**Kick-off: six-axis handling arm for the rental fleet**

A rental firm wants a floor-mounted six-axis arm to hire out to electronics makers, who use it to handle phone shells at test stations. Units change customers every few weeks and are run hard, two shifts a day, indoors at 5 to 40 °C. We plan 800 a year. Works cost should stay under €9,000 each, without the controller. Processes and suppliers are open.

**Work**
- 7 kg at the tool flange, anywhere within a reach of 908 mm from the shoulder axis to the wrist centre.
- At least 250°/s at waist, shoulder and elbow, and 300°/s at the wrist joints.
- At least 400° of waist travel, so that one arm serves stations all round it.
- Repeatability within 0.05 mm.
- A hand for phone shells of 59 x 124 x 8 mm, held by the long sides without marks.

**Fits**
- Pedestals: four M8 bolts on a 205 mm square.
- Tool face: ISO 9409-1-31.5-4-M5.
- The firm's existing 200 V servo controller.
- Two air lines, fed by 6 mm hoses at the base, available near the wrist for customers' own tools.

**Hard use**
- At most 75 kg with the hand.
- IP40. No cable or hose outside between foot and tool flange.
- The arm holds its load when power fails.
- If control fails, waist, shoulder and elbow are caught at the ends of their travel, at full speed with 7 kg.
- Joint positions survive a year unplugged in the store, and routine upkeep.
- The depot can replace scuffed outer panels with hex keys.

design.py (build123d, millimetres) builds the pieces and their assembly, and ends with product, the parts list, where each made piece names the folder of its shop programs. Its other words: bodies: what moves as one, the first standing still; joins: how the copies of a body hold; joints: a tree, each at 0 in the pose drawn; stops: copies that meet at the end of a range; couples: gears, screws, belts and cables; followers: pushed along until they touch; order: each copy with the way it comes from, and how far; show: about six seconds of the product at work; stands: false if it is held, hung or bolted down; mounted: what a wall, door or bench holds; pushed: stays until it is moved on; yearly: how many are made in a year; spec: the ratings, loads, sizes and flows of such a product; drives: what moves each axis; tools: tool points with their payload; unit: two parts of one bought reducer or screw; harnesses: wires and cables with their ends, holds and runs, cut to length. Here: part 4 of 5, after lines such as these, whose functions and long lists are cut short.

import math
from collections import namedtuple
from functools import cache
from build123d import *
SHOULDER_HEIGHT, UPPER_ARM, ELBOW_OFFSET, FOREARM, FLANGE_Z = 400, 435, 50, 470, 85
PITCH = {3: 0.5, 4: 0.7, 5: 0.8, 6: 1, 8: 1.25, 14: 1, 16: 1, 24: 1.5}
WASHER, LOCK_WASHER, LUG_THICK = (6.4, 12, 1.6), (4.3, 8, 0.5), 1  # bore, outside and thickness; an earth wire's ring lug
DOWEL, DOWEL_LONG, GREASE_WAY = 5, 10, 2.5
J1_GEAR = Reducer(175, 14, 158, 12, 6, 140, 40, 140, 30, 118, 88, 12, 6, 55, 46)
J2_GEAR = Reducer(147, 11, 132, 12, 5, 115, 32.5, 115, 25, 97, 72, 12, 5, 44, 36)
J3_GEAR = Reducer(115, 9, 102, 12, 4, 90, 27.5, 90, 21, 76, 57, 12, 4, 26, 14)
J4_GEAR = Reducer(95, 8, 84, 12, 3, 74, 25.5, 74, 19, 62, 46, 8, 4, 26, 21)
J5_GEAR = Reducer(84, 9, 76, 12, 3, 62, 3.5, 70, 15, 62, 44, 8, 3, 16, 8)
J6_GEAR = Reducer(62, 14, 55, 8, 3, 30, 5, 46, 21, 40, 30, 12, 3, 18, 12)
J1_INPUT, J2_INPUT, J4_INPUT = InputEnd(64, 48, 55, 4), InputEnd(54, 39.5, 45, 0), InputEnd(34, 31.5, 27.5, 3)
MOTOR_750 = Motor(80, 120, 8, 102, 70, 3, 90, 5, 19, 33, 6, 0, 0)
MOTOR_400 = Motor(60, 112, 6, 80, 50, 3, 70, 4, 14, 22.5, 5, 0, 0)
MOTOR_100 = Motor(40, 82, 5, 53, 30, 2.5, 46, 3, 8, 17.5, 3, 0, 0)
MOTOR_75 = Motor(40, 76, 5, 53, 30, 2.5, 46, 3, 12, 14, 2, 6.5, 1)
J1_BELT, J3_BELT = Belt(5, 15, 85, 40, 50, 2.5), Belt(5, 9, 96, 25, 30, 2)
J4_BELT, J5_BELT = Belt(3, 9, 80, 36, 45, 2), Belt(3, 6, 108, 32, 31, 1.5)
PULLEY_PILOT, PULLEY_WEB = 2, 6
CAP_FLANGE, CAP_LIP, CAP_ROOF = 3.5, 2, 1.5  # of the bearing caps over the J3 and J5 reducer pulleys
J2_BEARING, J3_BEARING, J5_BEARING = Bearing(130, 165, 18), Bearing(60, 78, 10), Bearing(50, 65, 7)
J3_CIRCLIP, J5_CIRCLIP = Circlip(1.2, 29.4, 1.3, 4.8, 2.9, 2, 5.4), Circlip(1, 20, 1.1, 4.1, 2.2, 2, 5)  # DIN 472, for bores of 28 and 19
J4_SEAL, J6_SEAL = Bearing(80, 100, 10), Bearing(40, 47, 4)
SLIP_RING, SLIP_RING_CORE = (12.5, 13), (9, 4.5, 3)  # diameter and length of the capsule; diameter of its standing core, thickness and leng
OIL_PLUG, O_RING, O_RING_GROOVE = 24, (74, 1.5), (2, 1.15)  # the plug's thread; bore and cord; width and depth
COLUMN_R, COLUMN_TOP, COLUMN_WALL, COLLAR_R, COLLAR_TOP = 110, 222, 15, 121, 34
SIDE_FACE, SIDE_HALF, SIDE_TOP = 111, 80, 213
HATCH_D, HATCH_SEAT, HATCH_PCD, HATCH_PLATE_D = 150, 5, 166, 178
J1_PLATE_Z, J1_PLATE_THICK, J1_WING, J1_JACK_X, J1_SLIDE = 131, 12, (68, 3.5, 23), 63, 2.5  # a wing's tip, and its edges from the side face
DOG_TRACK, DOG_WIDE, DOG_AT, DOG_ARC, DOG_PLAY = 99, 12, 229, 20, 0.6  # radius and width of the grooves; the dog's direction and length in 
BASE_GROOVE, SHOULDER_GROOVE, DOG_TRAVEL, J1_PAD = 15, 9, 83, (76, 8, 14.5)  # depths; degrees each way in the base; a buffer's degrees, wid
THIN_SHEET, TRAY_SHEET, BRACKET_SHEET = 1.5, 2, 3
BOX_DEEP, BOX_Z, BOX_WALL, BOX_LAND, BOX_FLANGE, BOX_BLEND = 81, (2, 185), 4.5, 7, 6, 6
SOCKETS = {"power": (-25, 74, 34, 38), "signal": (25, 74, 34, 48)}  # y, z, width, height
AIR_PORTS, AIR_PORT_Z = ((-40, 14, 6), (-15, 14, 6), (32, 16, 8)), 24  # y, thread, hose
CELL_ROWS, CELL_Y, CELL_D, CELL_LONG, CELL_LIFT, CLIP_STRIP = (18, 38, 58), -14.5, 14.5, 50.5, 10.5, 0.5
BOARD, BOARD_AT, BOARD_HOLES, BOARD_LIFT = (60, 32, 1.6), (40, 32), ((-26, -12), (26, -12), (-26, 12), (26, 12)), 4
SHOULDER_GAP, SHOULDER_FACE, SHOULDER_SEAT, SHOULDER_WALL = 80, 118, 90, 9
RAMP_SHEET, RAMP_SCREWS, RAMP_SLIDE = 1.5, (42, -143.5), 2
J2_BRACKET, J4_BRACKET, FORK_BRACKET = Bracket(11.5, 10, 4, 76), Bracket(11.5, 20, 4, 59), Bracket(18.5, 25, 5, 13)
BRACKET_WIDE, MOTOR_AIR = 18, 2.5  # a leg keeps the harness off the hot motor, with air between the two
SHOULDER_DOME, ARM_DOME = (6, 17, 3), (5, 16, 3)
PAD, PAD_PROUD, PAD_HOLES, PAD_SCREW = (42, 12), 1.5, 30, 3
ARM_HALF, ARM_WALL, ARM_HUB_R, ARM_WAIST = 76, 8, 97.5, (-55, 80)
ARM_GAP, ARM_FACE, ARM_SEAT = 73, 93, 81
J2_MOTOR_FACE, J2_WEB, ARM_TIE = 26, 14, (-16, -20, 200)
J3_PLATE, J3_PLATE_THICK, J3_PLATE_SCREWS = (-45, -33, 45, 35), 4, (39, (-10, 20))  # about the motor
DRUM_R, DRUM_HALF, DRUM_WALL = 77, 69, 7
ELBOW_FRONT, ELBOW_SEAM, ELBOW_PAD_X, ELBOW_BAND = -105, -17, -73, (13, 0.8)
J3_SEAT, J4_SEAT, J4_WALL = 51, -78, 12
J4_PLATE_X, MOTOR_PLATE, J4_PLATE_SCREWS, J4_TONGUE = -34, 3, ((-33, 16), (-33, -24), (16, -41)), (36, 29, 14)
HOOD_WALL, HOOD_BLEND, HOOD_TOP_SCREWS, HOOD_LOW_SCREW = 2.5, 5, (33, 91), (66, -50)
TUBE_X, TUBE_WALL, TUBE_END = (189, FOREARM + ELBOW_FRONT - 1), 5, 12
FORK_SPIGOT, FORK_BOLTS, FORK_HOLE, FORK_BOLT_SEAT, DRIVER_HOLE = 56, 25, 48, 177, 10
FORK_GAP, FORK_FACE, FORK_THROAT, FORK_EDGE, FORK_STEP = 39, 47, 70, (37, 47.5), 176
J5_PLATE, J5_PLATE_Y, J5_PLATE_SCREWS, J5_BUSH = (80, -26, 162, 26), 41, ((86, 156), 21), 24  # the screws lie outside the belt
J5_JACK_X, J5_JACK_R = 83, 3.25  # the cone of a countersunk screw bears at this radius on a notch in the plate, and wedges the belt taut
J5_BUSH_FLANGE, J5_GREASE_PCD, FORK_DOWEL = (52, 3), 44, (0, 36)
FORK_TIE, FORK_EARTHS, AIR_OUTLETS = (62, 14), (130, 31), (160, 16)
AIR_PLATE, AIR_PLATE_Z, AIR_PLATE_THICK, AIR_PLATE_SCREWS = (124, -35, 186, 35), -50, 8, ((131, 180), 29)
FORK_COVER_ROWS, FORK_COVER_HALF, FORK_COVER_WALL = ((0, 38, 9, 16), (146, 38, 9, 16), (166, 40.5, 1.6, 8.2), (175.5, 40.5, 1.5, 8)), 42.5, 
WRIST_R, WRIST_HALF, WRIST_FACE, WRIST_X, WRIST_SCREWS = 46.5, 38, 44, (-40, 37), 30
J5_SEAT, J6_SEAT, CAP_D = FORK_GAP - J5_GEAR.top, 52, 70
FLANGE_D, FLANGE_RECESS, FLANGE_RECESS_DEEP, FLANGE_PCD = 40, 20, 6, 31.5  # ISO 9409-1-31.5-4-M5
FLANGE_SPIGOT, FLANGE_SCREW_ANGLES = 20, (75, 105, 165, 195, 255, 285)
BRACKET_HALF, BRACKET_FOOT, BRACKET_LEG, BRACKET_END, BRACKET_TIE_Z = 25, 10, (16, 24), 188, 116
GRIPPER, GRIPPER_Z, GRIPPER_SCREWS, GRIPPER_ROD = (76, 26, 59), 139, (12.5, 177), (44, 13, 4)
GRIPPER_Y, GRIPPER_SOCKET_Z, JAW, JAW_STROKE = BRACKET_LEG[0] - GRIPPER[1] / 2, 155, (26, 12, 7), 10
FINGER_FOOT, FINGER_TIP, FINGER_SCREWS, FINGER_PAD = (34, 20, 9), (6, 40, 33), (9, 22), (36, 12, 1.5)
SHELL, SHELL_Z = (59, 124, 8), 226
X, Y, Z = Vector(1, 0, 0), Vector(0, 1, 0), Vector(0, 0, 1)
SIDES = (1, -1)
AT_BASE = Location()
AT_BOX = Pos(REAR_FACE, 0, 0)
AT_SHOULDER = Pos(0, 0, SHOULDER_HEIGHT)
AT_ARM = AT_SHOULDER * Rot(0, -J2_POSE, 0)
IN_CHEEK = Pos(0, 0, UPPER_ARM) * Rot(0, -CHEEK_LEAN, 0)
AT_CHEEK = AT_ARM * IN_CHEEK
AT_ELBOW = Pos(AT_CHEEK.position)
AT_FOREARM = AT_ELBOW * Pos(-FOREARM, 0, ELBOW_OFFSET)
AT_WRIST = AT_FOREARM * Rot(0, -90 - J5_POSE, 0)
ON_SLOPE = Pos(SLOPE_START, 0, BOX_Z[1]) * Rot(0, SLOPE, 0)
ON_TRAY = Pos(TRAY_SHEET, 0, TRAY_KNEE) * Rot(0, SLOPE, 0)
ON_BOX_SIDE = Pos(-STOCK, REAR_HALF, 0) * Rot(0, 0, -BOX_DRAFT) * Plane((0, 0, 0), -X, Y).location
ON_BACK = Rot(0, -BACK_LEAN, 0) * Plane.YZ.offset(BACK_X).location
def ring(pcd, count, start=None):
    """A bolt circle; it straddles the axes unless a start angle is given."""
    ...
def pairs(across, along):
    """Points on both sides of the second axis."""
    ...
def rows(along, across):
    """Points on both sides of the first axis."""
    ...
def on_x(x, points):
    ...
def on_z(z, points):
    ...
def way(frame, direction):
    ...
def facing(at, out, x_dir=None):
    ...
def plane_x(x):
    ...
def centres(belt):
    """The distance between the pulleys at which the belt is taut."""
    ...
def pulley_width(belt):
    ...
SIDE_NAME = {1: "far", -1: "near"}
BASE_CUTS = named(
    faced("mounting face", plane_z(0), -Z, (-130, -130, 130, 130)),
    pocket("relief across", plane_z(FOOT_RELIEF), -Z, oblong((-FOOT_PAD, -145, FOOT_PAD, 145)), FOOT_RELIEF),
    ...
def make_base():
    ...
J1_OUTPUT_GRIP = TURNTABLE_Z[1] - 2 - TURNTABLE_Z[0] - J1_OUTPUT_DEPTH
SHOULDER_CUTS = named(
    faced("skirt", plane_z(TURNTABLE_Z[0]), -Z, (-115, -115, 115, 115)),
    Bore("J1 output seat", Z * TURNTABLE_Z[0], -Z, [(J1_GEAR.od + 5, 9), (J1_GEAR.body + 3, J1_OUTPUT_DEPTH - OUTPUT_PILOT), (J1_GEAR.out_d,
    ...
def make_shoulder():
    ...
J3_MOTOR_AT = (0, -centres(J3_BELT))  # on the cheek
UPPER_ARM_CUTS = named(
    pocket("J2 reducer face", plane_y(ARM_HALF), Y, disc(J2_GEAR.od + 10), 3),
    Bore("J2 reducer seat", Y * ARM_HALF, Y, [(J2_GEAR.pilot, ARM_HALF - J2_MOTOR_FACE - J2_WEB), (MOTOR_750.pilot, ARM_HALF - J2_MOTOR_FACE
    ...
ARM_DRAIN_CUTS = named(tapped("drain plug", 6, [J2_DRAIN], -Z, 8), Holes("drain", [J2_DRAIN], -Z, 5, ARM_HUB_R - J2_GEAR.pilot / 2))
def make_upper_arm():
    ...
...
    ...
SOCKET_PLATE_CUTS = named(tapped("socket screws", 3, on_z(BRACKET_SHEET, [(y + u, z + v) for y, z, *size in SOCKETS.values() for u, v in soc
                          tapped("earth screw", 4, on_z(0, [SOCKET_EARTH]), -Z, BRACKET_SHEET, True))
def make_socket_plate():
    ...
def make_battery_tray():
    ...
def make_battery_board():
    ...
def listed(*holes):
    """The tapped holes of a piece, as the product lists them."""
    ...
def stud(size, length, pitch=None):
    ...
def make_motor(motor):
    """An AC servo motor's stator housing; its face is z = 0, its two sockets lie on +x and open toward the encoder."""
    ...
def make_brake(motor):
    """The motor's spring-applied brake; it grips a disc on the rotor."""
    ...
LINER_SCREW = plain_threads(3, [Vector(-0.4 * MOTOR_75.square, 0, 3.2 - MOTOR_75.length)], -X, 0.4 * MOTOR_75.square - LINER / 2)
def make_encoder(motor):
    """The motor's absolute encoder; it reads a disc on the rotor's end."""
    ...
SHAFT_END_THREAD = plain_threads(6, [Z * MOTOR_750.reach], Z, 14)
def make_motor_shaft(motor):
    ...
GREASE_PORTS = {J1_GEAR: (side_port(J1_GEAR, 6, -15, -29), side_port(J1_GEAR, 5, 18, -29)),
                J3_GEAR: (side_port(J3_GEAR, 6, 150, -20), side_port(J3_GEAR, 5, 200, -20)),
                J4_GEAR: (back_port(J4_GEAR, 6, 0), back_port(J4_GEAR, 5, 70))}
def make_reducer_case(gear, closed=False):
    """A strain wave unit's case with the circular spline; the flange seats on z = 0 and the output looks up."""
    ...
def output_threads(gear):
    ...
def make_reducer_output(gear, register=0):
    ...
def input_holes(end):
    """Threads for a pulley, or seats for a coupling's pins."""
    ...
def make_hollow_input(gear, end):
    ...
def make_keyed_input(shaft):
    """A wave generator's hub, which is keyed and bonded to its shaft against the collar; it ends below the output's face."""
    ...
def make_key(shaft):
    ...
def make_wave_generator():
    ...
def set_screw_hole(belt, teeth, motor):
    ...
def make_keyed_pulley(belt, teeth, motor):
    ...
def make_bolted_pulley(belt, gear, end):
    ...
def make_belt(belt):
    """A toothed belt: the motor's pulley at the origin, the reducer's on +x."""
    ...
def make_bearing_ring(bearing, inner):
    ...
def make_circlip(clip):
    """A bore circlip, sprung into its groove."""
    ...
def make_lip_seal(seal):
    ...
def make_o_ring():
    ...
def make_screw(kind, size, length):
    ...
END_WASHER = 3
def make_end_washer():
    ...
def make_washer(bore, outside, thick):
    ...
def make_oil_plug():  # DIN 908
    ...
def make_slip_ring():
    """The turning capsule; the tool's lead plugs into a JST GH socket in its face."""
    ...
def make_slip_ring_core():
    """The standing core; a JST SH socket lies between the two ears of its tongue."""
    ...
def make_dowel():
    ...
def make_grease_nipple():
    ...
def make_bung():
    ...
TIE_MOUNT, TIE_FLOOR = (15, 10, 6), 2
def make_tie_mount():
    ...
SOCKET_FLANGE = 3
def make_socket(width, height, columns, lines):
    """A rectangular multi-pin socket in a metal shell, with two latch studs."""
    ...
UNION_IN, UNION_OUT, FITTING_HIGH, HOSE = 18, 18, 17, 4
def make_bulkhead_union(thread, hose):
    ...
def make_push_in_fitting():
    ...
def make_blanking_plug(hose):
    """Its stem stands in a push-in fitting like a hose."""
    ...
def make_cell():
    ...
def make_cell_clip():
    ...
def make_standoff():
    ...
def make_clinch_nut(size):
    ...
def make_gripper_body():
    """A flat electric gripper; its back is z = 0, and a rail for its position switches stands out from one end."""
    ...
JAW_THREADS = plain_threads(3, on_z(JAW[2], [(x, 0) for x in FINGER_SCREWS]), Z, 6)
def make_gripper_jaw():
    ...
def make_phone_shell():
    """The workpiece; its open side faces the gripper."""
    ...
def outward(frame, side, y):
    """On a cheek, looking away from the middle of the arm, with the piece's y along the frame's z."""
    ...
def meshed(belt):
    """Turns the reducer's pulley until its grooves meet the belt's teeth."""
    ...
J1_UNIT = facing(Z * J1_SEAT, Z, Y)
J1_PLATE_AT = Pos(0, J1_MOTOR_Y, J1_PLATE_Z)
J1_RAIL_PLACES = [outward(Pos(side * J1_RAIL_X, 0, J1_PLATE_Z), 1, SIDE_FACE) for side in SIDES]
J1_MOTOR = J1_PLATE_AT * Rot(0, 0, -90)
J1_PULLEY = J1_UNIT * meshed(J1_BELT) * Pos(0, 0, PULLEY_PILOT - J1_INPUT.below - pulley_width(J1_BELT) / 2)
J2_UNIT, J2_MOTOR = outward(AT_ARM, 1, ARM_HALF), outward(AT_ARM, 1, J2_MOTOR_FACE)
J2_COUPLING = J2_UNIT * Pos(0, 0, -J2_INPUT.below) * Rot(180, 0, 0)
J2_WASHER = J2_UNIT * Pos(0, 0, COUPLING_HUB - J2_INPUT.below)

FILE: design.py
J2_HUB_AT, J2_TRUNNION_AT = (outward(AT_SHOULDER, side, SHOULDER_SEAT) for side in SIDES)
J1_PAD_PLACES = [Pos(0, 0, COLUMN_TOP - BASE_GROOVE) * Rot(0, 0, DOG_AT + side * (DOG_TRAVEL + J1_PAD_MIDDLE)) * facing(Z * J1_PAD[2] * (side < 0), Z * side, X) for side in SIDES]
J3_UNIT, J3_OUTPUT = outward(AT_ELBOW, 1, J3_SEAT), outward(AT_CHEEK, 1, J3_SEAT)
J3_HUB_AT, J3_TRUNNION_AT = (outward(AT_CHEEK, side, ARM_SEAT) for side in SIDES)
J3_PLATE_AT = J3_HUB_AT * Pos(*J3_MOTOR_AT)
J3_MOTOR, J3_INPUT = J3_PLATE_AT * Rot(0, 0, -90), J3_OUTPUT * Rot(0, 0, 90) * meshed(J3_BELT)
J3_PULLEY = J3_INPUT * Pos(0, 0, J3_SHAFT.pulley_top - pulley_width(J3_BELT) / 2)
J4_UNIT = AT_ELBOW * facing((J4_SEAT, 0, ELBOW_OFFSET), -X, Z)
J4_MOTOR = AT_ELBOW * facing((J4_PLATE_X + MOTOR_PLATE, 0, J4_MOTOR_Z), -X, Z)
J4_SHAFT = J4_MOTOR * Rot(0, 0, 180)
J4_PULLEY = J4_UNIT * meshed(J4_BELT) * Pos(0, 0, PULLEY_PILOT - J4_INPUT.below - pulley_width(J4_BELT) / 2)
J5_UNIT, J5_OUTPUT = outward(AT_WRIST, 1, J5_SEAT), outward(AT_FOREARM, 1, J5_SEAT)
J5_PLATE_AT = AT_FOREARM * facing(Y * J5_PLATE_Y, Y, X)
J5_MOTOR, J5_INPUT = J5_PLATE_AT * Pos(centres(J5_BELT), 0), J5_OUTPUT * Rot(0, 0, J5_BELT.driven // 2 * 360 / J5_BELT.driven) * meshed(J5_BELT)
J5_PULLEY = J5_INPUT * Pos(0, 0, J5_SHAFT.pulley_top - pulley_width(J5_BELT) / 2)
J5_TRUNNION_AT = outward(AT_FOREARM, -1, FORK_FACE)
J6_UNIT, J6_MOTOR = AT_WRIST * facing(Z * J6_SEAT, Z, -X), AT_WRIST * facing(Z * WRIST_FACE, Z, -X)
J1_DRIVER, J3_DRIVER, J4_DRIVER, J5_DRIVER = (shaft * Pos(0, 0, reach - pulley_width(belt) / 2) for shaft, reach, belt in (
    (J1_MOTOR, MOTOR_750.reach, J1_BELT), (J3_MOTOR, MOTOR_400.reach, J3_BELT), (J4_SHAFT, MOTOR_100.reach, J4_BELT), (J5_MOTOR, J5_PULLEY_REACH, J5_BELT)))
J2_BEARING_AT, J3_BEARING_AT, J5_BEARING_AT = (outward(frame, -1, half - bearing.width) for frame, half, bearing in (
    (AT_ARM, ARM_HALF, J2_BEARING), (AT_ELBOW, DRUM_HALF, J3_BEARING), (AT_WRIST, WRIST_HALF, J5_BEARING)))
J3_INPUT_BEARING_AT, J5_INPUT_BEARING_AT = J3_INPUT * Pos(0, 0, J3_SHAFT.bearing_z), J5_INPUT * Pos(0, 0, J5_SHAFT.bearing_z)
J5_BUSH_AT, SLIP_RING_AT = outward(AT_FOREARM, 1, J5_BUSH_SEAT), AT_WRIST * Pos(0, 0, SLIP_RING_Z)
J3_END_BEARING_AT, J5_END_BEARING_AT = J3_INPUT * Pos(0, 0, J3_SHAFT.pulley_top + PULLEY_GAP), J5_INPUT * Pos(0, 0, J5_SHAFT.pulley_top + PULLEY_GAP)
J3_CAP_AT, J5_CAP_AT = J3_OUTPUT * Pos(0, 0, J3_CAP.seat), J5_OUTPUT * Pos(0, 0, J5_CAP.seat) * Rot(0, 0, -90)
J2_BRACKET_AT = AT_ARM * facing((0, J2_MOTOR_FACE, MOTOR_750.square / 2 + MOTOR_AIR), Z, -Y)
J4_BRACKET_AT = AT_ELBOW * facing((J4_PLATE_X + MOTOR_PLATE, J4_PLATE_SCREWS[0][0] + J4_BRACKET.foot, J4_PLATE_SCREWS[0][1] - J4_BRACKET.half), -Y, X)
FORK_BRACKET_AT = AT_FOREARM * facing((FORK_BOLT_SEAT, 0, FORK_BOLTS - FORK_BRACKET.foot), Z, -X)
AIR_PLATE_AT = AT_FOREARM * facing(Z * AIR_PLATE_Z, -Z, X)
SOCKET_PLATE_AT, TRAY_AT = AT_BOX * plane_x(BOX_DEEP).location, AT_BOX * ON_TRAY
SOCKET_PLACES = {name: SOCKET_PLATE_AT * Pos(y, z, BRACKET_SHEET) for name, (y, z, *_) in SOCKETS.items()}
UNION_PLACES = [SOCKET_PLATE_AT * Pos(y, AIR_PORT_Z) for y, *_ in AIR_PORTS]
FITTING_PLACES = [AT_FOREARM * Pos(x, y, AIR_PLATE_Z) for x, y in rows(*AIR_OUTLETS)]
PORT_BLOCK_AT = AT_BOX * ON_BOX_SIDE
CELL_PLACES = [TRAY_AT * facing((x, CELL_Y, CELL_LIFT), Y, X) for x in CELL_ROWS]
BOARD_PLACE = TRAY_AT * Pos(*BOARD_AT, BOARD_LIFT)
GRIPPER_AT = AT_WRIST * Pos(0, GRIPPER_Y, GRIPPER_Z)
JAW_PLACES = [GRIPPER_AT * Pos(0, 0, GRIPPER[2]) * Rot(0, 0, angle) for angle in (0, 180)]


def mouths(frame, holes, lift=0, x_dir=None):
    return [frame * facing(point + holes.out * lift, holes.out, x_dir) for point in holes.points]


def circle_of(frame, z, pcd, count, out=Z):
    return [frame * facing(point, out) for point in on_z(z, ring(pcd, count))]


TIE_PLACES = [*mouths(AT_SHOULDER, SHOULDER_CUTS["floor tie screw"]._replace(out=Z), SHOULDER_CUTS["floor tie screw"].depth, Y),
              *mouths(AT_SHOULDER, SHOULDER_CUTS["cheek tie screw"], 0, Z),
              *mouths(AT_ARM, UPPER_ARM_CUTS["trunk tie screw"], 0, Z),
              *mouths(AT_ARM, UPPER_ARM_CUTS["cheek tie screw"], 0, way(IN_CHEEK, Z)),
              *mouths(AT_FOREARM, FOREARM_FORK_CUTS["cheek tie screw"], 0, X),
              BASE_BRACKET_AT * facing(BASE_TIE, X, Y), AT_ELBOW * Pos(TONGUE_TIE)]
M3_NUTS = [TRAY_AT * facing((x, CELL_Y, -TRAY_SHEET), -Z) for x in CELL_ROWS]
M4_NUTS = [*[BASE_BRACKET_AT * Pos(x, y, BRACKET_SHEET) for x, y in BASE_BRACKET_SCREWS], *[place * facing(-Z * BRACKET_SHEET, -Z) for place in TIE_PLACES[5:]]]
DOWEL_PLACES = [place for frame, seats in ((AT_WRIST, TOOL_BRACKET_CUTS["dowel"]), (AT_SHOULDER, SHOULDER_CUTS["hub dowel"]), (AT_ARM, UPPER_ARM_CUTS["hub dowel"]),
                                           (AT_FOREARM, FOREARM_FORK_CUTS["fork dowel"]), (AT_WRIST, WRIST_HOUSING_CUTS["J6 plate dowels"]))
                for place in mouths(frame, seats, -DOWEL_LONG / 2)] + mouths(J2_UNIT, input_holes(J2_INPUT), -DOWEL_LONG / 2)
GREASED = {"J1": ("base", J1_UNIT, J1_GEAR), "J3": ("elbow", J3_UNIT, J3_GEAR), "J4": ("elbow", J4_UNIT, J4_GEAR)}
NIPPLE_PLACES = [mouths(frame, GREASE_PORTS[gear][0])[0] for _, frame, gear in GREASED.values()]

# ---- Screws, set by set: the body that they are on, their standard, size and length, and their places.
# Cap screws are class 12.9. Where thread or seat is aluminium they are tightened only as class 8.8: M3 1.2, M4 2.8, M5 5.5 and M6 9.5 N m.
# Where the head bears on plastic (covers, tie mounts, board) they are tightened only to M3 0.25 and M4 0.5 N m.
# All but the cover and earth screws go in with medium thread locker, and the plugs with thread sealant. An earth lug lies between two serrated washers.
Screws = namedtuple("Screws", "body kind size length places")
CAP, BUTTON, SUNK, GRUB = "ISO4762", "ISO7380", "ISO10642", "ISO4026"
SCREW_WORDS = {CAP: "Cap screw", BUTTON: "Button screw", SUNK: "Countersunk screw", GRUB: "Set screw"}


def earth_screw(body, frame, table, length):
    return Screws(body, CAP, 4, length, mouths(frame, table["earth screw"], LUG_THICK + 2 * LOCK_WASHER[2]))


def flange_screws(body, unit, gear, length):
    return Screws(body, CAP, gear.screw, length, circle_of(unit, gear.flange, gear.pcd, gear.count))


def motor_screws(body, place, motor, length):
    return Screws(body, CAP, motor.screw, length, circle_of(place, -motor.flange, motor.pcd, 4, -Z))


def pulley_screws(body, place, belt, end, length):
    return Screws(body, CAP, end.screw, length, circle_of(place, pulley_width(belt) / 2 - PULLEY_PILOT - PULLEY_WEB, end.pcd, 6, -Z))


def set_screw(body, place, motor):
    return Screws(body, GRUB, motor.screw, 6, [place * facing(-X * (spigot(motor.shaft) + 6), -X)])


SCREWS = {
    "J1 pulley": pulley_screws("J1 input", J1_PULLEY, J1_BELT, J1_INPUT, 12),
    "J1 reducer": flange_screws("base", J1_UNIT, J1_GEAR, 25),
    "J1 motor": motor_screws("base", J1_MOTOR, MOTOR_750, 20),
    "J1 driver": set_screw("J1 rotor", J1_DRIVER, MOTOR_750),
    "J1 rails": Screws("base", CAP, 5, 25, [at for place in J1_RAIL_PLACES for at in mouths(place, J1_RAIL_CUTS["screws"], -J1_RAIL_SUNK)]),
    "J1 jacks": Screws("base", GRUB, 5, 20, mouths(J1_PLATE_AT, J1_MOTOR_PLATE_CUTS["jack screws"], 20 - J1_WING[2])),
    "J1 plate": Screws("base", CAP, 6, 25, [at for place in J1_RAIL_PLACES for at in mouths(place, J1_RAIL_CUTS["clamp screw"], J1_PLATE_THICK + WASHER[2])]),
    **{f"{joint} outlet": Screws(body, GRUB, 5, 6, mouths(frame, GREASE_PORTS[gear][1], -0.2)) for joint, (body, frame, gear) in GREASED.items()},
    "J1 output": Screws("shoulder", CAP, 6, 20, circle_of(J1_UNIT, J1_GEAR.top + J1_OUTPUT_GRIP + WASHER[2], J1_GEAR.out_pcd, J1_GEAR.out_count)),
    "base bracket": Screws("base", BUTTON, 4, 8, [BASE_BRACKET_AT * facing(at, -Z) for at in on_z(-TRAY_SHEET, BASE_BRACKET_SCREWS)]),
    "hatch": Screws("base", BUTTON, 4, 8, mouths(AT_BASE, BASE_CUTS["hatch screws"], TRAY_SHEET)),
    "base cover": Screws("base", CAP, 4, 10, mouths(AT_BASE, BASE_CUTS["side cover screws"], 3)),
    "base earth": earth_screw("base", AT_BASE, BASE_CUTS, 8),
    "socket earth": earth_screw("base", SOCKET_PLATE_AT, SOCKET_PLATE_CUTS, 6),
    "tray": Screws("base", CAP, 4, 8, mouths(AT_BASE, BASE_CUTS["tray screws"], TRAY_SHEET)),
    "clips": Screws("base", BUTTON, 3, 5, [TRAY_AT * Pos(x, CELL_Y, CLIP_STRIP) for x in CELL_ROWS]),
    "board": Screws("base", BUTTON, 3, 5, [BOARD_PLACE * Pos(x, y, BOARD[2]) for x, y in BOARD_HOLES]),
    "box": Screws("base", CAP, 4, 14, mouths(AT_BASE, BASE_CUTS["box screws"], BOX_FLANGE)),
    "socket plate": Screws("base", BUTTON, 3, 8, mouths(AT_BOX, CONNECTOR_BOX_CUTS["socket plate screws"], BRACKET_SHEET)),

    "port block": Screws("base", CAP, 3, 12, mouths(PORT_BLOCK_AT, PORT_BLOCK_CUTS["screws"], -PORT_BLOCK_CUTS["screws"].counterbore[1])),
    "sockets": Screws("base", BUTTON, 3, 6, mouths(SOCKET_PLATE_AT, SOCKET_PLATE_CUTS["socket screws"], SOCKET_FLANGE)),
    "lid": Screws("base", CAP, 4, 8, mouths(AT_BOX, CONNECTOR_BOX_CUTS["lid screws"], THIN_SHEET)),
    "ramp": Screws("shoulder", BUTTON, 4, 8, mouths(AT_SHOULDER, SHOULDER_CUTS["ramp screws"], RAMP_SHEET)),
    "J2 reducer": flange_screws("upper arm", J2_UNIT, J2_GEAR, 20),
    "J2 motor": motor_screws("upper arm", J2_MOTOR, MOTOR_750, 16),
    "J2 drain": Screws("upper arm", GRUB, 6, 6, mouths(AT_ARM, ARM_DRAIN_CUTS["drain plug"])),
    "J2 bracket": Screws("upper arm", CAP, 4, 10, mouths(J2_BRACKET_AT, bracket_holes(J2_BRACKET))),
    "shoulder earth": earth_screw("shoulder", AT_SHOULDER, SHOULDER_CUTS, 10),
    "J2 shaft end": Screws("J2 rotor", CAP, 6, 16, [J2_WASHER * Pos(0, 0, END_WASHER)]),
    "J2 output": Screws("shoulder", CAP, 5, 20, mouths(J2_HUB_AT, J2_HUB_CUTS["output screws"])),
    "J2 hub": Screws("shoulder", CAP, 5, 20, mouths(J2_HUB_AT, J2_HUB_CUTS["flange screws"])),
    "J2 trunnion": Screws("shoulder", CAP, 5, 20, mouths(J2_TRUNNION_AT, J2_TRUNNION_CUTS["flange screws"])),
    "far shoulder cover": Screws("shoulder", CAP, PAD_SCREW, 10, mouths(J2_HUB_AT, COVER_THREADS, SHOULDER_DOME[2])),
    "near shoulder cover": Screws("shoulder", CAP, PAD_SCREW, 10, mouths(J2_TRUNNION_AT, COVER_THREADS, SHOULDER_DOME[2])),
    "panel": Screws("upper arm", SUNK, 3, 8, mouths(AT_ARM * ON_BACK, ARM_PANEL_CUTS["screws"], -0.08)),
    "arm earth": earth_screw("upper arm", AT_ARM, UPPER_ARM_CUTS, 8),
    "J3 reducer": flange_screws("elbow", J3_UNIT, J3_GEAR, 20),
    "J3 output": Screws("upper arm", CAP, 4, 16, mouths(J3_HUB_AT, J3_HUB_CUTS["output screws"], -J3_HUB_SUNK)),
    "J3 hub": Screws("upper arm", CAP, 5, 14, mouths(J3_HUB_AT, J3_HUB_CUTS["flange screws"])),
    "J3 trunnion": Screws("upper arm", CAP, 5, 14, mouths(J3_TRUNNION_AT, J3_TRUNNION_CUTS["flange screws"])),
    "J3 motor": motor_screws("upper arm", J3_MOTOR, MOTOR_400, 10),
    "J3 driver": set_screw("J3 rotor", J3_DRIVER, MOTOR_400),
    "J3 pulley": set_screw("J3 input", J3_PULLEY, MOTOR_400),
    "J3 cap": Screws("upper arm", CAP, 4, 10, circle_of(J3_CAP_AT * Rot(0, 0, 90), CAP_FLANGE, J3_CAP.pcd, 2)),
    "J3 plate": Screws("upper arm", CAP, 4, 12, mouths(AT_ARM, UPPER_ARM_CUTS["J3 motor plate screws"], J3_PLATE_THICK)),
    **{f"{name} arm cover": Screws("upper arm", CAP, PAD_SCREW, 10, mouths(AT_ARM, UPPER_ARM_CUTS[f"{name} cover screws"], ARM_DOME[2])) for name in SIDE_NAME.values()},
    "J4 pulley": pulley_screws("J4 input", J4_PULLEY, J4_BELT, J4_INPUT, 10),
    "J4 reducer": flange_screws("elbow", J4_UNIT, J4_GEAR, 14),
    "J4 motor": motor_screws("elbow", J4_MOTOR, MOTOR_100, 8),
    "J4 driver": set_screw("J4 rotor", J4_DRIVER, MOTOR_100),
    "J4 plate": Screws("elbow", CAP, 4, 10, mouths(AT_ELBOW, ELBOW_CUTS["J4 motor plate screws"], MOTOR_PLATE)[2:]),
    "J4 bracket": Screws("elbow", CAP, 4, 14, mouths(J4_BRACKET_AT, bracket_holes(J4_BRACKET))),
    "hood": Screws("elbow", CAP, 3, 8, mouths(AT_ELBOW, ELBOW_CUTS["hood screws"], HOOD_WALL)),
    "elbow earth": earth_screw("elbow", AT_ELBOW, ELBOW_CUTS, 8),
    "J4 output": Screws("forearm", CAP, 4, 20, circle_of(J4_UNIT, J4_GEAR.top + J4_OUTPUT_GRIP, J4_GEAR.out_pcd, J4_GEAR.out_count)),
    "upper fork": Screws("forearm", CAP, 5, 25, mouths(FORK_BRACKET_AT, bracket_holes(FORK_BRACKET))),
    "lower fork": Screws("forearm", CAP, 5, 20, [AT_FOREARM * facing(at, -X) for at in on_x(FORK_BOLT_SEAT, pairs(FORK_BOLTS, -FORK_BOLTS))]),
    "J5 reducer": Screws("wrist", CAP, 3, 16, mouths(AT_WRIST, WRIST_HOUSING_CUTS["J5 reducer screws"], J5_GEAR.flange)),
    "J5 output": Screws("forearm", CAP, 3, 14, mouths(J5_BUSH_AT, J5_BUSH_CUTS["output screws"])),
    "J5 grease plugs": Screws("forearm", GRUB, 5, 4, mouths(J5_BUSH_AT, J5_BUSH_CUTS["grease plugs"], 4 - J5_BUSH_FLANGE[1])),
    "J5 trunnion": Screws("forearm", SUNK, 3, 10, mouths(J5_TRUNNION_AT, J5_TRUNNION_CUTS["flange screws"], -0.08)),
    "fork earth": earth_screw("forearm", AT_FOREARM, FOREARM_FORK_CUTS, 8),
    "wrist earth": earth_screw("wrist", AT_WRIST, WRIST_HOUSING_CUTS, 8),
    "J5 motor": motor_screws("forearm", J5_MOTOR, MOTOR_100, 8),
    "J5 driver": set_screw("J5 rotor", J5_DRIVER, MOTOR_100),
    "J5 pulley": set_screw("J5 input", J5_PULLEY, MOTOR_100),
    "J5 cap": Screws("forearm", CAP, 3, 6, circle_of(J5_CAP_AT * Rot(0, 0, 90), CAP_FLANGE, J5_CAP.pcd, 2)),
    "J5 jack": Screws("forearm", SUNK, 4, 10, mouths(AT_FOREARM, FOREARM_FORK_CUTS["J5 jack screw"], MOTOR_PLATE + 1.12 * 4 - J5_JACK_R)),
    "J5 plate": Screws("forearm", CAP, 3, 8, mouths(AT_FOREARM, FOREARM_FORK_CUTS["J5 motor plate screws"], MOTOR_PLATE)),
    "air plate": Screws("forearm", CAP, 3, 8, mouths(AIR_PLATE_AT, AIR_PLATE_CUTS["corner screws"], -CORNER_SUNK)),
    "air plugs": Screws("forearm", GRUB, 5, 4, mouths(AIR_PLATE_AT, AIR_PLATE_CUTS["air outlets"])),
    **{f"{name} forearm cover": Screws("forearm", CAP, 3, 8, mouths(AT_FOREARM, FOREARM_FORK_CUTS[f"{name} cover screws"], FORK_COVER_WALL)) for name in SIDE_NAME.values()},
    "J6 motor": motor_screws("wrist", J6_MOTOR, MOTOR_75, 12),
    "J6 reducer": Screws("wrist", CAP, 3, 25, mouths(AT_WRIST, WRIST_CAP_CUTS["reducer screws"], -SCREW_SUNK)),
    "J6 plate": Screws("wrist", CAP, 4, 10, mouths(AT_WRIST, J6_MOTOR_PLATE_CUTS["corner screws"], -CORNER_SUNK)),
    "J6 output": Screws("hand", CAP, 3, 12, mouths(AT_WRIST, TOOL_FLANGE_CUTS["output screws"], -SCREW_SUNK)),
    "J6 grease plugs": Screws("wrist", GRUB, 5, 4, [mouths(AT_WRIST, plug)[0] for plug in CAP_PLUG_CUTS.values()]),
    "liner": Screws("wrist", GRUB, 3, 6, mouths(J6_MOTOR, LINER_SCREW, 6 - LINER_SCREW.depth)),
    "slip ring": Screws("hand", GRUB, 3, 6, mouths(AT_WRIST, FLANGE_SIDE_CUTS["slip ring screw"], spigot(SLIP_RING[0]) + 6 - FLANGE_D / 2)),
    "tool": Screws("hand", CAP, 5, 16, mouths(AT_WRIST, TOOL_FLANGE_CUTS["tool screws"], BRACKET_FOOT)),
    "gripper": Screws("hand", CAP, 4, 30, mouths(AT_WRIST, TOOL_BRACKET_CUTS["gripper screws"], GRIPPER[1] - 4)),
    **{f"finger {k}": Screws(f"jaw {k}", CAP, 3, 14, mouths(place, JAW_THREADS, FINGER_FOOT[2])) for k, place in enumerate(JAW_PLACES, 1)},
    **{f"tie {k}": Screws(body, BUTTON, 4, 8, [place * Pos(0, 0, TIE_FLOOR)])
       for k, (body, place) in enumerate(zip(("shoulder", "shoulder", "upper arm", "upper arm", "forearm", "base", "elbow"), TIE_PLACES), 1)},
}


def screws(*type_):
    return [place * make_screw(*type_) for group in SCREWS.values() if group[1:4] == type_ for place in group.places]


def screw_name(group):
    return f"{SCREW_WORDS[group.kind]} M{group.size}x{group.length}"


def screw_copies(key):
    earlier = list(SCREWS.values())[:list(SCREWS).index(key)]
    first = sum(len(group.places) for group in earlier if group[1:4] == SCREWS[key][1:4])
    return [f"{screw_name(SCREWS[key])}-{first + k + 1}" for k in range(len(SCREWS[key].places))]


WASHERED, EARTHS = ("J1 plate", "J1 output"), [key for key in SCREWS if key.endswith("earth")]
WASHER_SEATS = {"Washer M6": [(key, place * Pos(0, 0, -WASHER[2])) for key in WASHERED for place in SCREWS[key].places],
                "Serrated washer M4": [(key, place * Pos(0, 0, -LOCK_WASHER[2] - k * (LUG_THICK + LOCK_WASHER[2])))
                                       for key in EARTHS for place in SCREWS[key].places for k in (1, 0)]}


def washer_copies(key):
    return [f"{name}-{k}" for name, seats in WASHER_SEATS.items() for k, (owner, _) in enumerate(seats, 1) if owner == key]


if __name__ == "__main__":
    arm_cover, forearm_cover, tie_mount, fitting = make_arm_cover(), make_forearm_cover(), make_tie_mount(), make_push_in_fitting()
    cell, cell_clip, standoff, jaw, finger, finger_pad = make_cell(), make_cell_clip(), make_standoff(), make_gripper_jaw(), make_finger(), make_finger_pad()
    assembly = Compound(children=[
        AT_BASE * make_base(),  # Base-1
        Pos(0, 0, HATCH_SEAT - TRAY_SHEET) * make_bottom_plate(),  # Bottom plate-1
        BASE_BRACKET_AT * make_base_cable_bracket(),  # Base cable bracket-1
        outward(AT_BASE, 1, SIDE_FACE) * make_base_cover(),  # Base cover-1
        AT_BOX * make_connector_box(),  # Connector box-1
        AT_BOX * ON_SLOPE * make_battery_lid(),  # Battery lid-1
        SOCKET_PLATE_AT * make_socket_plate(),  # Socket plate-1
        SOCKET_PLACES["power"] * make_socket(*SOCKETS["power"][2:], 6, 7),  # Power socket-1
        SOCKET_PLACES["signal"] * make_socket(*SOCKETS["signal"][2:], 6, 9),  # Signal socket-1
        *[place * make_bulkhead_union(*AIR_PORTS[0][1:]) for place in UNION_PLACES[:1]],  # Air inlet
        *[place * make_bulkhead_union(*AIR_PORTS[1][1:]) for place in UNION_PLACES[1:2]],  # Air return
        *[place * make_bulkhead_union(*AIR_PORTS[2][1:]) for place in UNION_PLACES[2:]],  # Purge port
        UNION_PLACES[2] * Pos(0, 0, UNION_OUT) * make_blanking_plug(AIR_PORTS[2][2]),  # Purge plug-1
        PORT_BLOCK_AT * make_port_block(),  # Port block-1
        AT_BOX * make_battery_tray(),  # Battery tray-1
        *[TRAY_AT * Pos(x, CELL_Y) * cell_clip for x in CELL_ROWS],  # Cell clip
        *[place * cell for place in CELL_PLACES],  # Cell
        *[BOARD_PLACE * Pos(x, y, -BOARD_LIFT - TRAY_SHEET) * standoff for x, y in BOARD_HOLES],  # Standoff
        *[place * make_clinch_nut(3) for place in M3_NUTS],  # Clinch nut M3
        *[place * make_clinch_nut(4) for place in M4_NUTS],  # Clinch nut M4
        BOARD_PLACE * make_battery_board(),  # Battery board-1
        J1_UNIT * make_reducer_case(J1_GEAR),  # J1 reducer-1
        J1_UNIT * make_reducer_output(J1_GEAR),  # J1 reducer output-1
        J1_UNIT * meshed(J1_BELT) * make_hollow_input(J1_GEAR, J1_INPUT),  # J1 reducer input-1
        J1_PULLEY * make_bolted_pulley(J1_BELT, J1_GEAR, J1_INPUT),  # J1 reducer pulley-1
        J1_PLATE_AT * make_j1_motor_plate(),  # J1 motor plate-1
        *[place * make_j1_motor_rail() for place in J1_RAIL_PLACES],  # J1 motor rail
        *[place * make_motor(MOTOR_750) for place in (J1_MOTOR, J2_MOTOR)],  # Motor 750 W
        *[place * make_brake(MOTOR_750) for place in (J1_MOTOR, J2_MOTOR)],  # Brake 750 W
        *[place * make_encoder(MOTOR_750) for place in (J1_MOTOR, J2_MOTOR)],  # Encoder 750 W
        *[place * make_motor_shaft(MOTOR_750) for place in (J1_MOTOR, J2_MOTOR)],  # Rotor 750 W
        J1_DRIVER * make_keyed_pulley(J1_BELT, J1_BELT.driver, MOTOR_750),  # J1 motor pulley-1
        J1_DRIVER * make_belt(J1_BELT),  # J1 belt-1
        J1_UNIT * Pos(0, 0, J1_GEAR.top) * make_j1_cable_sleeve(),  # J1 cable sleeve-1
        Pos(0, 0, COLUMN_TOP - BASE_GROOVE) * Rot(0, 0, DOG_AT - 90) * make_j1_stop_dog(),  # J1 stop dog-1
        *[place * make_j1_buffer() for place in J1_PAD_PLACES],  # J1 buffer
        AT_SHOULDER * make_shoulder(),  # Shoulder-1
        AT_SHOULDER * make_cable_ramp(),  # Cable ramp-1
        outward(AT_SHOULDER, -1, SHOULDER_FACE) * make_shoulder_cover_near(),  # Shoulder cover near-1
        outward(AT_SHOULDER, 1, SHOULDER_FACE) * make_shoulder_cover_far(),  # Shoulder cover far-1
        J2_HUB_AT * make_j2_drive_hub(),  # J2 drive hub-1
        mouths(J2_HUB_AT, OIL_FILLER)[0] * make_oil_plug(),  # Oil plug-1
        *[place * make_grease_nipple() for place in NIPPLE_PLACES],  # Grease nipple
        *[AT_SHOULDER * place * make_j2_buffer() for place in J2_PAD_PLACES],  # J2 buffer
        J2_TRUNNION_AT * make_j2_trunnion(),  # J2 trunnion-1
        J2_BEARING_AT * make_bearing_ring(J2_BEARING, True),  # J2 bearing inner-1
        J2_BEARING_AT * make_bearing_ring(J2_BEARING, False),  # J2 bearing outer-1
        J2_UNIT * make_reducer_case(J2_GEAR),  # J2 reducer-1
        outward(AT_SHOULDER, 1, ARM_HALF) * make_reducer_output(J2_GEAR),  # J2 reducer output-1
        J2_UNIT * make_hollow_input(J2_GEAR, J2_INPUT),  # J2 reducer input-1
        J2_COUPLING * make_j2_coupling(),  # J2 coupling-1
        *[place * make_washer(DOWEL, COUPLING_BUSH[0] + 0.2, COUPLING_BUSH[1]) for place in mouths(J2_COUPLING, J2_COUPLING_CUTS["bush seats"], -COUPLING_BUSH[1])],  # Coupling bush
        J2_WASHER * make_end_washer(),  # Shaft end washer-1
        J2_MOTOR * Pos(0, 0, O_RING_GROOVE[1] / 2) * make_o_ring(),  # J2 motor seal-1
        AT_ARM * make_upper_arm(),  # Upper arm-1
        J2_BRACKET_AT * make_j2_cable_bracket(),  # J2 cable bracket-1
        AT_ARM * ON_BACK * make_arm_panel(),  # Arm panel-1
        *[outward(AT_CHEEK, side, ARM_FACE) * arm_cover for side in SIDES],  # Arm cover
        J3_PLATE_AT * make_j3_motor_plate(),  # J3 motor plate-1
        J3_MOTOR * make_motor(MOTOR_400),  # Motor 400 W-1
        J3_MOTOR * make_brake(MOTOR_400),  # Brake 400 W-1
        J3_MOTOR * make_encoder(MOTOR_400),  # Encoder 400 W-1
        J3_MOTOR * make_motor_shaft(MOTOR_400),  # Rotor 400 W-1
        J3_DRIVER * make_keyed_pulley(J3_BELT, J3_BELT.driver, MOTOR_400),  # J3 motor pulley-1
        J3_DRIVER * Rot(0, 0, 180) * make_belt(J3_BELT),  # J3 belt-1
        J3_PULLEY * make_keyed_pulley(J3_BELT, J3_BELT.driven, MOTOR_400),  # J3 reducer pulley-1
        J3_HUB_AT * make_j3_drive_hub(),  # J3 drive hub-1
        J3_TRUNNION_AT * make_j3_trunnion(),  # J3 trunnion-1
        J3_BEARING_AT * make_bearing_ring(J3_BEARING, True),  # J3 bearing inner-1
        J3_BEARING_AT * make_bearing_ring(J3_BEARING, False),  # J3 bearing outer-1

        J3_UNIT * make_reducer_case(J3_GEAR, True),  # J3 reducer-1
        J3_OUTPUT * make_reducer_output(J3_GEAR),  # J3 reducer output-1
        J3_INPUT * make_keyed_input(J3_SHAFT),  # J3 reducer input-1
        J3_INPUT * make_j3_input_shaft(),  # J3 input shaft-1
        *[J3_INPUT * place * make_key(J3_SHAFT) for place in key_places(J3_SHAFT).values()],  # J3 key
        J3_INPUT_BEARING_AT * make_bearing_ring(J3_SHAFT.bearing, True),  # J3 input bearing inner-1
        J3_INPUT_BEARING_AT * make_bearing_ring(J3_SHAFT.bearing, False),  # J3 input bearing outer-1
        J3_INPUT_BEARING_AT * Pos(0, 0, -J3_CIRCLIP.thick) * make_circlip(J3_CIRCLIP),  # J3 circlip-1
        J3_END_BEARING_AT * make_bearing_ring(J3_SHAFT.end_bearing, True),  # J3 end bearing inner-1
        J3_END_BEARING_AT * make_bearing_ring(J3_SHAFT.end_bearing, False),  # J3 end bearing outer-1
        J3_CAP_AT * make_j3_bearing_cap(),  # J3 bearing cap-1
        AT_ELBOW * make_elbow(),  # Elbow-1
        AT_ELBOW * make_elbow_hood(),  # Elbow hood-1
        *[AT_ELBOW * place * make_j3_buffer() for place in J3_PAD_PLACES],  # J3 buffer
        J4_BRACKET_AT * make_j4_cable_bracket(),  # J4 cable bracket-1
        AT_ELBOW * make_j4_motor_plate(),  # J4 motor plate-1
        *[place * make_motor(MOTOR_100) for place in (J4_MOTOR, J5_MOTOR)],  # Motor 100 W
        *[place * make_brake(MOTOR_100) for place in (J4_MOTOR, J5_MOTOR)],  # Brake 100 W
        *[place * make_encoder(MOTOR_100) for place in (J4_MOTOR, J5_MOTOR)],  # Encoder 100 W
        *[place * make_motor_shaft(MOTOR_100) for place in (J4_SHAFT, J5_MOTOR)],  # Rotor 100 W
        J4_DRIVER * make_keyed_pulley(J4_BELT, J4_BELT.driver, MOTOR_100),  # J4 motor pulley-1
        J4_DRIVER * Rot(0, 0, 180) * make_belt(J4_BELT),  # J4 belt-1
        J4_PULLEY * make_bolted_pulley(J4_BELT, J4_GEAR, J4_INPUT),  # J4 reducer pulley-1
        J4_UNIT * make_reducer_case(J4_GEAR),  # J4 reducer-1
        J4_UNIT * make_reducer_output(J4_GEAR),  # J4 reducer output-1
        J4_UNIT * meshed(J4_BELT) * make_hollow_input(J4_GEAR, J4_INPUT),  # J4 reducer input-1
        AT_ELBOW * facing((ELBOW_FRONT + J4_SEAL.width, 0, ELBOW_OFFSET), -X) * make_lip_seal(J4_SEAL),  # J4 lip seal-1
        J4_UNIT * Pos(0, 0, J4_GEAR.top) * make_j4_cable_sleeve(),  # J4 cable sleeve-1
        AT_FOREARM * make_forearm_tube(),  # Forearm tube-1
        AT_FOREARM * facing(X * TUBE_X[1], X) * make_j4_seal_sleeve(),  # J4 seal sleeve-1
        AT_FOREARM * make_forearm_fork(),  # Forearm fork-1
        FORK_BRACKET_AT * make_forearm_cable_bracket(),  # Forearm cable bracket-1
        *[AT_FOREARM * facing(Y * side * FORK_FACE, Y * side, X) * forearm_cover for side in SIDES],  # Forearm cover
        *[place * make_bung() for place in mouths(AT_FOREARM, FOREARM_FORK_CUTS["driver holes"])],  # Bung
        AIR_PLATE_AT * make_air_plate(),  # Air plate-1
        *[place * fitting for place in FITTING_PLACES + mouths(PORT_BLOCK_AT, PORT_BLOCK_CUTS["ports"])],  # Air fitting
        *[place * make_blanking_plug(HOSE) for place in mouths(PORT_BLOCK_AT, PORT_BLOCK_CUTS["ports"], FITTING_HIGH)],  # Port plug
        J5_PLATE_AT * make_j5_motor_plate(),  # J5 motor plate-1
        J5_DRIVER * make_keyed_pulley(J5_BELT, J5_BELT.driver, MOTOR_100),  # J5 motor pulley-1
        J5_PULLEY * make_keyed_pulley(J5_BELT, J5_BELT.driven, MOTOR_100),  # J5 reducer pulley-1
        J5_DRIVER * Rot(0, 0, 180) * make_belt(J5_BELT),  # J5 belt-1
        J5_BUSH_AT * make_j5_centring_bush(),  # J5 centring bush-1
        J5_TRUNNION_AT * make_j5_trunnion(),  # J5 trunnion-1
        J5_BEARING_AT * make_bearing_ring(J5_BEARING, True),  # J5 bearing inner-1
        J5_BEARING_AT * make_bearing_ring(J5_BEARING, False),  # J5 bearing outer-1
        J5_UNIT * make_reducer_case(J5_GEAR, True),  # J5 reducer-1
        J5_OUTPUT * make_reducer_output(J5_GEAR, J5_BUSH),  # J5 reducer output-1
        J5_INPUT * make_keyed_input(J5_SHAFT),  # J5 reducer input-1
        J5_INPUT * make_j5_input_shaft(),  # J5 input shaft-1
        *[J5_INPUT * place * make_key(J5_SHAFT) for place in key_places(J5_SHAFT).values()],  # J5 key
        J5_INPUT_BEARING_AT * make_bearing_ring(J5_SHAFT.bearing, True),  # J5 input bearing inner-1
        J5_INPUT_BEARING_AT * make_bearing_ring(J5_SHAFT.bearing, False),  # J5 input bearing outer-1
        J5_INPUT_BEARING_AT * Pos(0, 0, -J5_CIRCLIP.thick) * make_circlip(J5_CIRCLIP),  # J5 circlip-1
        J5_END_BEARING_AT * make_bearing_ring(J5_SHAFT.end_bearing, True),  # J5 end bearing inner-1
        J5_END_BEARING_AT * make_bearing_ring(J5_SHAFT.end_bearing, False),  # J5 end bearing outer-1
        J5_CAP_AT * make_j5_bearing_cap(),  # J5 bearing cap-1
        AT_WRIST * make_wrist_housing(),  # Wrist housing-1
        AT_WRIST * make_j6_motor_plate(),  # J6 motor plate-1
        J6_MOTOR * make_motor(MOTOR_75),  # Motor 75 W-1
        J6_MOTOR * make_brake(MOTOR_75),  # Brake 75 W-1
        J6_MOTOR * make_encoder(MOTOR_75),  # Encoder 75 W-1
        J6_MOTOR * make_motor_shaft(MOTOR_75),  # Rotor 75 W-1
        J6_UNIT * make_reducer_case(J6_GEAR),  # J6 reducer-1
        J6_UNIT * make_reducer_output(J6_GEAR, FLANGE_SPIGOT),  # J6 reducer output-1
        J6_UNIT * make_wave_generator(),  # J6 reducer input-1
        AT_WRIST * make_wrist_cap(),  # Wrist cap-1
        AT_WRIST * Pos(0, 0, J6_SEAL_Z) * make_lip_seal(J6_SEAL),  # J6 lip seal-1
        AT_WRIST * make_tool_flange(),  # Tool flange-1
        AT_WRIST * make_j6_wire_liner(),  # J6 wire liner-1
        AT_WRIST * make_slip_ring_fork(),  # Slip ring fork-1
        SLIP_RING_AT * make_slip_ring(),  # Slip ring-1
        SLIP_RING_AT * make_slip_ring_core(),  # Slip ring core-1
        *[place * make_dowel() for place in DOWEL_PLACES],  # Dowel
        AT_WRIST * make_tool_bracket(),  # Tool bracket-1
        GRIPPER_AT * make_gripper_body(),  # Gripper-1
        JAW_PLACES[0] * jaw,  # Upper jaw-1
        JAW_PLACES[1] * jaw,  # Lower jaw-1
        *[place * Pos(0, 0, JAW[2]) * finger for place in JAW_PLACES],  # Finger
        *[place * facing((SHELL[0] / 2, 0, SHELL_Z + SHELL[2] / 2 - GRIPPER_Z - GRIPPER[2]), X, Y) * finger_pad for place in JAW_PLACES],  # Finger pad
        AT_WRIST * Pos(0, GRIPPER_Y, SHELL_Z) * make_phone_shell(),  # Phone shell-1
        *[place * tie_mount for place in TIE_PLACES],  # Tie mount
        *[place * make_washer(*WASHER) for _, place in WASHER_SEATS["Washer M6"]],  # Washer M6
        *[place * make_washer(*LOCK_WASHER) for _, place in WASHER_SEATS["Serrated washer M4"]],  # Serrated washer M4
        *screws(CAP, 3, 6),  # Cap screw M3x6
        *screws(CAP, 3, 8),  # Cap screw M3x8
        *screws(CAP, 3, 10),  # Cap screw M3x10
        *screws(CAP, 3, 12),  # Cap screw M3x12
        *screws(CAP, 3, 14),  # Cap screw M3x14
        *screws(CAP, 3, 16),  # Cap screw M3x16
        *screws(CAP, 3, 25),  # Cap screw M3x25
        *screws(CAP, 4, 6),  # Cap screw M4x6
        *screws(CAP, 4, 8),  # Cap screw M4x8
        *screws(CAP, 4, 10),  # Cap screw M4x10
        *screws(CAP, 4, 12),  # Cap screw M4x12
        *screws(CAP, 4, 14),  # Cap screw M4x14
        *screws(CAP, 4, 16),  # Cap screw M4x16
        *screws(CAP, 4, 20),  # Cap screw M4x20
        *screws(CAP, 4, 30),  # Cap screw M4x30
        *screws(CAP, 5, 14),  # Cap screw M5x14
        *screws(CAP, 5, 16),  # Cap screw M5x16
        *screws(CAP, 5, 20),  # Cap screw M5x20
        *screws(CAP, 5, 25),  # Cap screw M5x25
        *screws(CAP, 6, 16),  # Cap screw M6x16
        *screws(CAP, 6, 20),  # Cap screw M6x20
        *screws(CAP, 6, 25),  # Cap screw M6x25
        *screws(BUTTON, 3, 5),  # Button screw M3x5
        *screws(BUTTON, 3, 6),  # Button screw M3x6
        *screws(BUTTON, 3, 8),  # Button screw M3x8
        *screws(BUTTON, 4, 8),  # Button screw M4x8
        *screws(SUNK, 3, 8),  # Countersunk screw M3x8
        *screws(SUNK, 3, 10),  # Countersunk screw M3x10
        *screws(SUNK, 4, 10),  # Countersunk screw M4x10
        *screws(GRUB, 3, 6),  # Set screw M3x6
        *screws(GRUB, 4, 6),  # Set screw M4x6
        *screws(GRUB, 5, 4),  # Set screw M5x4
        *screws(GRUB, 5, 6),  # Set screw M5x6
        *screws(GRUB, 5, 20),  # Set screw M5x20
        *screws(GRUB, 6, 6),  # Set screw M6x6
    ])


# ---- The product

WHITE, BLACK, SKIN = "#f1f1ee paint", "#1c1c1c paint", "#f1f1ee plastic"
CASTING, PLATE, SHEET, STEEL, MILD = "aluminium A356", "aluminium 6061-T6", "aluminium 5052-H32", "steel C45", "mild steel S235"
MADE = {
    (CASTING, WHITE): ("Base", "Shoulder", "Upper arm", "Elbow", "Forearm tube", "Forearm fork", "Wrist housing"),
    (CASTING, BLACK): ("Connector box",),
    ("ABS", SKIN): ("Base cover", "Shoulder cover near", "Shoulder cover far", "Arm cover", "Elbow hood", "Forearm cover"),
    (STEEL, "blackened steel"): ("J2 drive hub", "J2 trunnion", "J2 coupling", "J3 drive hub", "J3 trunnion", "J5 trunnion", "J5 centring bush", "J3 input shaft", "J5 input shaft",
                                 "J1 stop dog"),
    ("stainless steel 420", "ground steel"): ("J4 seal sleeve",),
    (STEEL, "nickel"): ("Tool flange",),
    (PLATE, "aluminium"): ("J1 motor plate", "J1 motor rail", "J3 bearing cap", "J5 bearing cap", "Slip ring fork", "Tool bracket", "Finger"),
    (PLATE, WHITE): ("J6 motor plate", "Wrist cap", "Air plate"),
    ("acetal (POM)", "white plastic"): ("J1 cable sleeve", "J4 cable sleeve"),
    ("stainless steel 304", "stainless steel"): ("J6 wire liner",),
    (MILD, "zinc steel"): ("Bottom plate", "Base cable bracket", "J2 cable bracket", "J4 cable bracket", "Forearm cable bracket", "Battery tray", "Socket plate",
                           "J3 motor plate", "J4 motor plate", "J5 motor plate"),
    (PLATE, BLACK): ("Port block",),
    (SHEET, WHITE): ("Arm panel", "Cable ramp"),
    (SHEET, BLACK): ("Battery lid",),
    ("rubber NBR", "black rubber"): ("Finger pad",),
    ("TPU", "white rubber"): ("J1 buffer", "J2 buffer", "J3 buffer"),
    ("FR4", "green"): ("Battery board",),
}


def bought(name, material, finish, grams, threads=(), **more):
    return {"bought": name, "material": material, "finish": finish, "grams": grams, **({"threads": threads} if threads else {}), **more}


def motor_pieces(watts, torque, brake, motor, grams):
    name = (f"AC servo motor 200 V {watts} W, {torque} N m at {round(9.55 * watts / torque, -2):.0f} rpm, peak 350%, 6000 rpm at most, {motor.square} square, "
            f"{'hollow' if motor.bore else 'short'} shaft {motor.shaft} x {motor.reach}, with shaft seal, 24 V brake of {brake} N m and absolute encoder")
    return {f"Motor {watts} W": bought(name, "steel", "black paint", round(0.5 * grams)),
            f"Brake {watts} W": bought(name, "steel", "grey steel", round(0.2 * grams)),
            f"Encoder {watts} W": bought(name, "steel", "#a82020 paint", round(0.07 * grams), listed(LINER_SCREW) * bool(motor.bore)),
            f"Rotor {watts} W": bought(name, "steel", "bright steel", round(0.23 * grams), listed(SHAFT_END_THREAD) * (motor is MOTOR_750))}


def reducer_pieces(joint, kind, gear, grams, end=None):
    name = f"strain wave reducer with crossed roller bearing, {kind}"
    return {f"{joint} reducer": bought(name, "alloy steel", "grey steel", grams[0], listed(*GREASE_PORTS.get(gear, ()))),
            f"{joint} reducer output": bought(name, "bearing steel", "bright steel", grams[1], listed(output_threads(gear))),
            f"{joint} reducer input": bought(name, "alloy steel", "bright steel", grams[2], listed(input_holes(end)) if end else ())}


def pulley_piece(belt, teeth, grams, motor=None):
    bore = f"bore {motor.shaft} with keyway" if motor else "hollow, with bolt ring"
    flanges = "one flange" if teeth == belt.driver else "two flanges"
    return bought(f"timing pulley {belt.pitch}M, {teeth} teeth, {belt.width} mm belt, {flanges}, no hub, {bore}", "aluminium 6061", "aluminium", grams,
                  listed(set_screw_hole(belt, teeth, motor)) if motor else ())


def belt_piece(belt, grams):
    return bought(f"timing belt {belt.pitch}M, {belt.width} wide, endless, {belt.pitch * belt.teeth} long", "rubber", "black rubber", grams, flexible=True)


def bearing_pieces(joint, number, bearing, grams):
    name = f"sealed ball bearing {number}, {bearing.bore} x {bearing.od} x {bearing.width}"
    return {f"{joint} bearing {part}": bought(name, "bearing steel", "ground steel", round(share * grams, 1)) for part, share in (("inner", 0.35), ("outer", 0.65))}


GRIPPER_NAME = "self-locking rack and pinion servo gripper 24 V, two parallel jaws, 20 mm stroke, 40 N"
PIECES = {
    **{name: {"folder": name.lower().replace(" ", "_"), "material": material, "finish": finish} for (material, finish), names in MADE.items() for name in names},
    **motor_pieces(750, 2.4, 3.8, MOTOR_750, 3100), **motor_pieces(400, 1.27, 1.6, MOTOR_400, 1600),
    **motor_pieces(100, 0.32, 0.38, MOTOR_100, 600), **motor_pieces(75, 0.24, 0.38, MOTOR_75, 520),
    # Standard gear sets and ratings; their sealed cases and bolt rings, like the motors' shafts, are made to the robot maker's order
    **reducer_pieces("J1", "hollow shaft, size 40, 80 to 1, 206 N m", J1_GEAR, (5236, 1540, 660), J1_INPUT),
    **reducer_pieces("J2", "high-torque size 32, 120 to 1, 178 N m, in oil, 7000 rpm at most", J2_GEAR, (3060, 900, 400), J2_INPUT),
    **reducer_pieces("J3", "keyed input hub, high-torque size 25, 80 to 1, 82 N m", J3_GEAR, (1400, 480, 125)),
    **reducer_pieces("J4", "hollow shaft, size 20, 80 to 1, 34 N m", J4_GEAR, (938, 276, 120), J4_INPUT),
    **reducer_pieces("J5", "keyed input hub, flat size 20 (gear set 70 x 14), 80 to 1, 24 N m, peak 51", J5_GEAR, (280, 250, 15)),
    **reducer_pieces("J6", "hollow input hub with seals, flat size 17, 50 to 1, 11 N m, peak 23", J6_GEAR, (240, 135, 14)),
    "J1 motor pulley": pulley_piece(J1_BELT, J1_BELT.driver, 150, MOTOR_750), "J1 reducer pulley": pulley_piece(J1_BELT, J1_BELT.driven, 105),
    "J3 motor pulley": pulley_piece(J3_BELT, J3_BELT.driver, 35, MOTOR_400), "J3 reducer pulley": pulley_piece(J3_BELT, J3_BELT.driven, 52, MOTOR_400),
    "J4 motor pulley": pulley_piece(J4_BELT, J4_BELT.driver, 28, MOTOR_100), "J4 reducer pulley": pulley_piece(J4_BELT, J4_BELT.driven, 25),
    "J5 motor pulley": pulley_piece(J5_BELT, J5_BELT.driver, 14, MOTOR_100), "J5 reducer pulley": pulley_piece(J5_BELT, J5_BELT.driven, 14, MOTOR_100),
    "J1 belt": belt_piece(J1_BELT, 22), "J3 belt": belt_piece(J3_BELT, 15), "J4 belt": belt_piece(J4_BELT, 5), "J5 belt": belt_piece(J5_BELT, 4),
    **bearing_pieces("J2", "6826-2RS C4", J2_BEARING, 900), **bearing_pieces("J3", "6812-2RS C4", J3_BEARING, 105), **bearing_pieces("J5", "6810-2RS C4", J5_BEARING, 52),
    **bearing_pieces("J3 input", "6902-2RS C3", J3_SHAFT.bearing, 16), **bearing_pieces("J5 input", "698-2RS C3", J5_SHAFT.bearing, 7),
    **bearing_pieces("J3 end", "6800-2RS C3", J3_SHAFT.end_bearing, 5), **bearing_pieces("J5 end", "MR106-2RS MC5", J5_SHAFT.end_bearing, 0.7),
    **{f"{joint} circlip": bought(f"bore circlip DIN 472 {shaft.bearing.od} x {shaft.circlip.thick}, groove {shaft.circlip.groove} x {shaft.circlip.groove_wide}",
                                  "spring steel", "blackened spring steel", grams, flexible=True) for joint, shaft, grams in (("J3", J3_SHAFT, 1.8), ("J5", J5_SHAFT, 0.8))},
    **{f"{joint} key": bought(f"round-ended parallel key JIS B 1301, {shaft.motor.key} x {shaft.motor.key} x {shaft.key}", "steel", "bright steel", grams)
       for joint, shaft, grams in (("J3", J3_SHAFT, 2), ("J5", J5_SHAFT, 0.5))},
    **{name: bought("capsule slip ring 12.5 x 13, four circuits of 1.5 A, 48 V, 300 rpm, with a socket at each end", "PBT-GF30", "black plastic", grams)
       for name, grams in (("Slip ring", 3), ("Slip ring core", 0.5))},
    "Oil plug": bought(f"screw plug with collar M{OIL_PLUG} x {PITCH[OIL_PLUG]}", "steel", "zinc steel", 58, stud(OIL_PLUG, 14)),
    "Washer M6": {"bought": "ISO7089 M6"},
    "Serrated washer M4": bought("serrated lock washer DIN 6798 A 4.3", "spring steel", "zinc steel", 0.2),
    "J4 lip seal": bought("radial lip seal 80 x 100 x 10, NBR", "rubber NBR", "black rubber", 35),
    "J6 lip seal": bought("radial lip seal 40 x 47 x 4, NBR", "rubber NBR", "black rubber", 3),
    "J2 motor seal": {"bought": f"ORING {O_RING[0]}x{O_RING[1]}"},
    "Coupling bush": bought(f"coupling bush {DOWEL} x {COUPLING_BUSH[0]} x {COUPLING_BUSH[1]}, oil-proof NBR 90 Shore A", "rubber NBR", "black rubber", 0.2),
    "Shaft end washer": bought("shaft end washer 6.6 x 22 x 3", "steel", "blackened steel", 8),
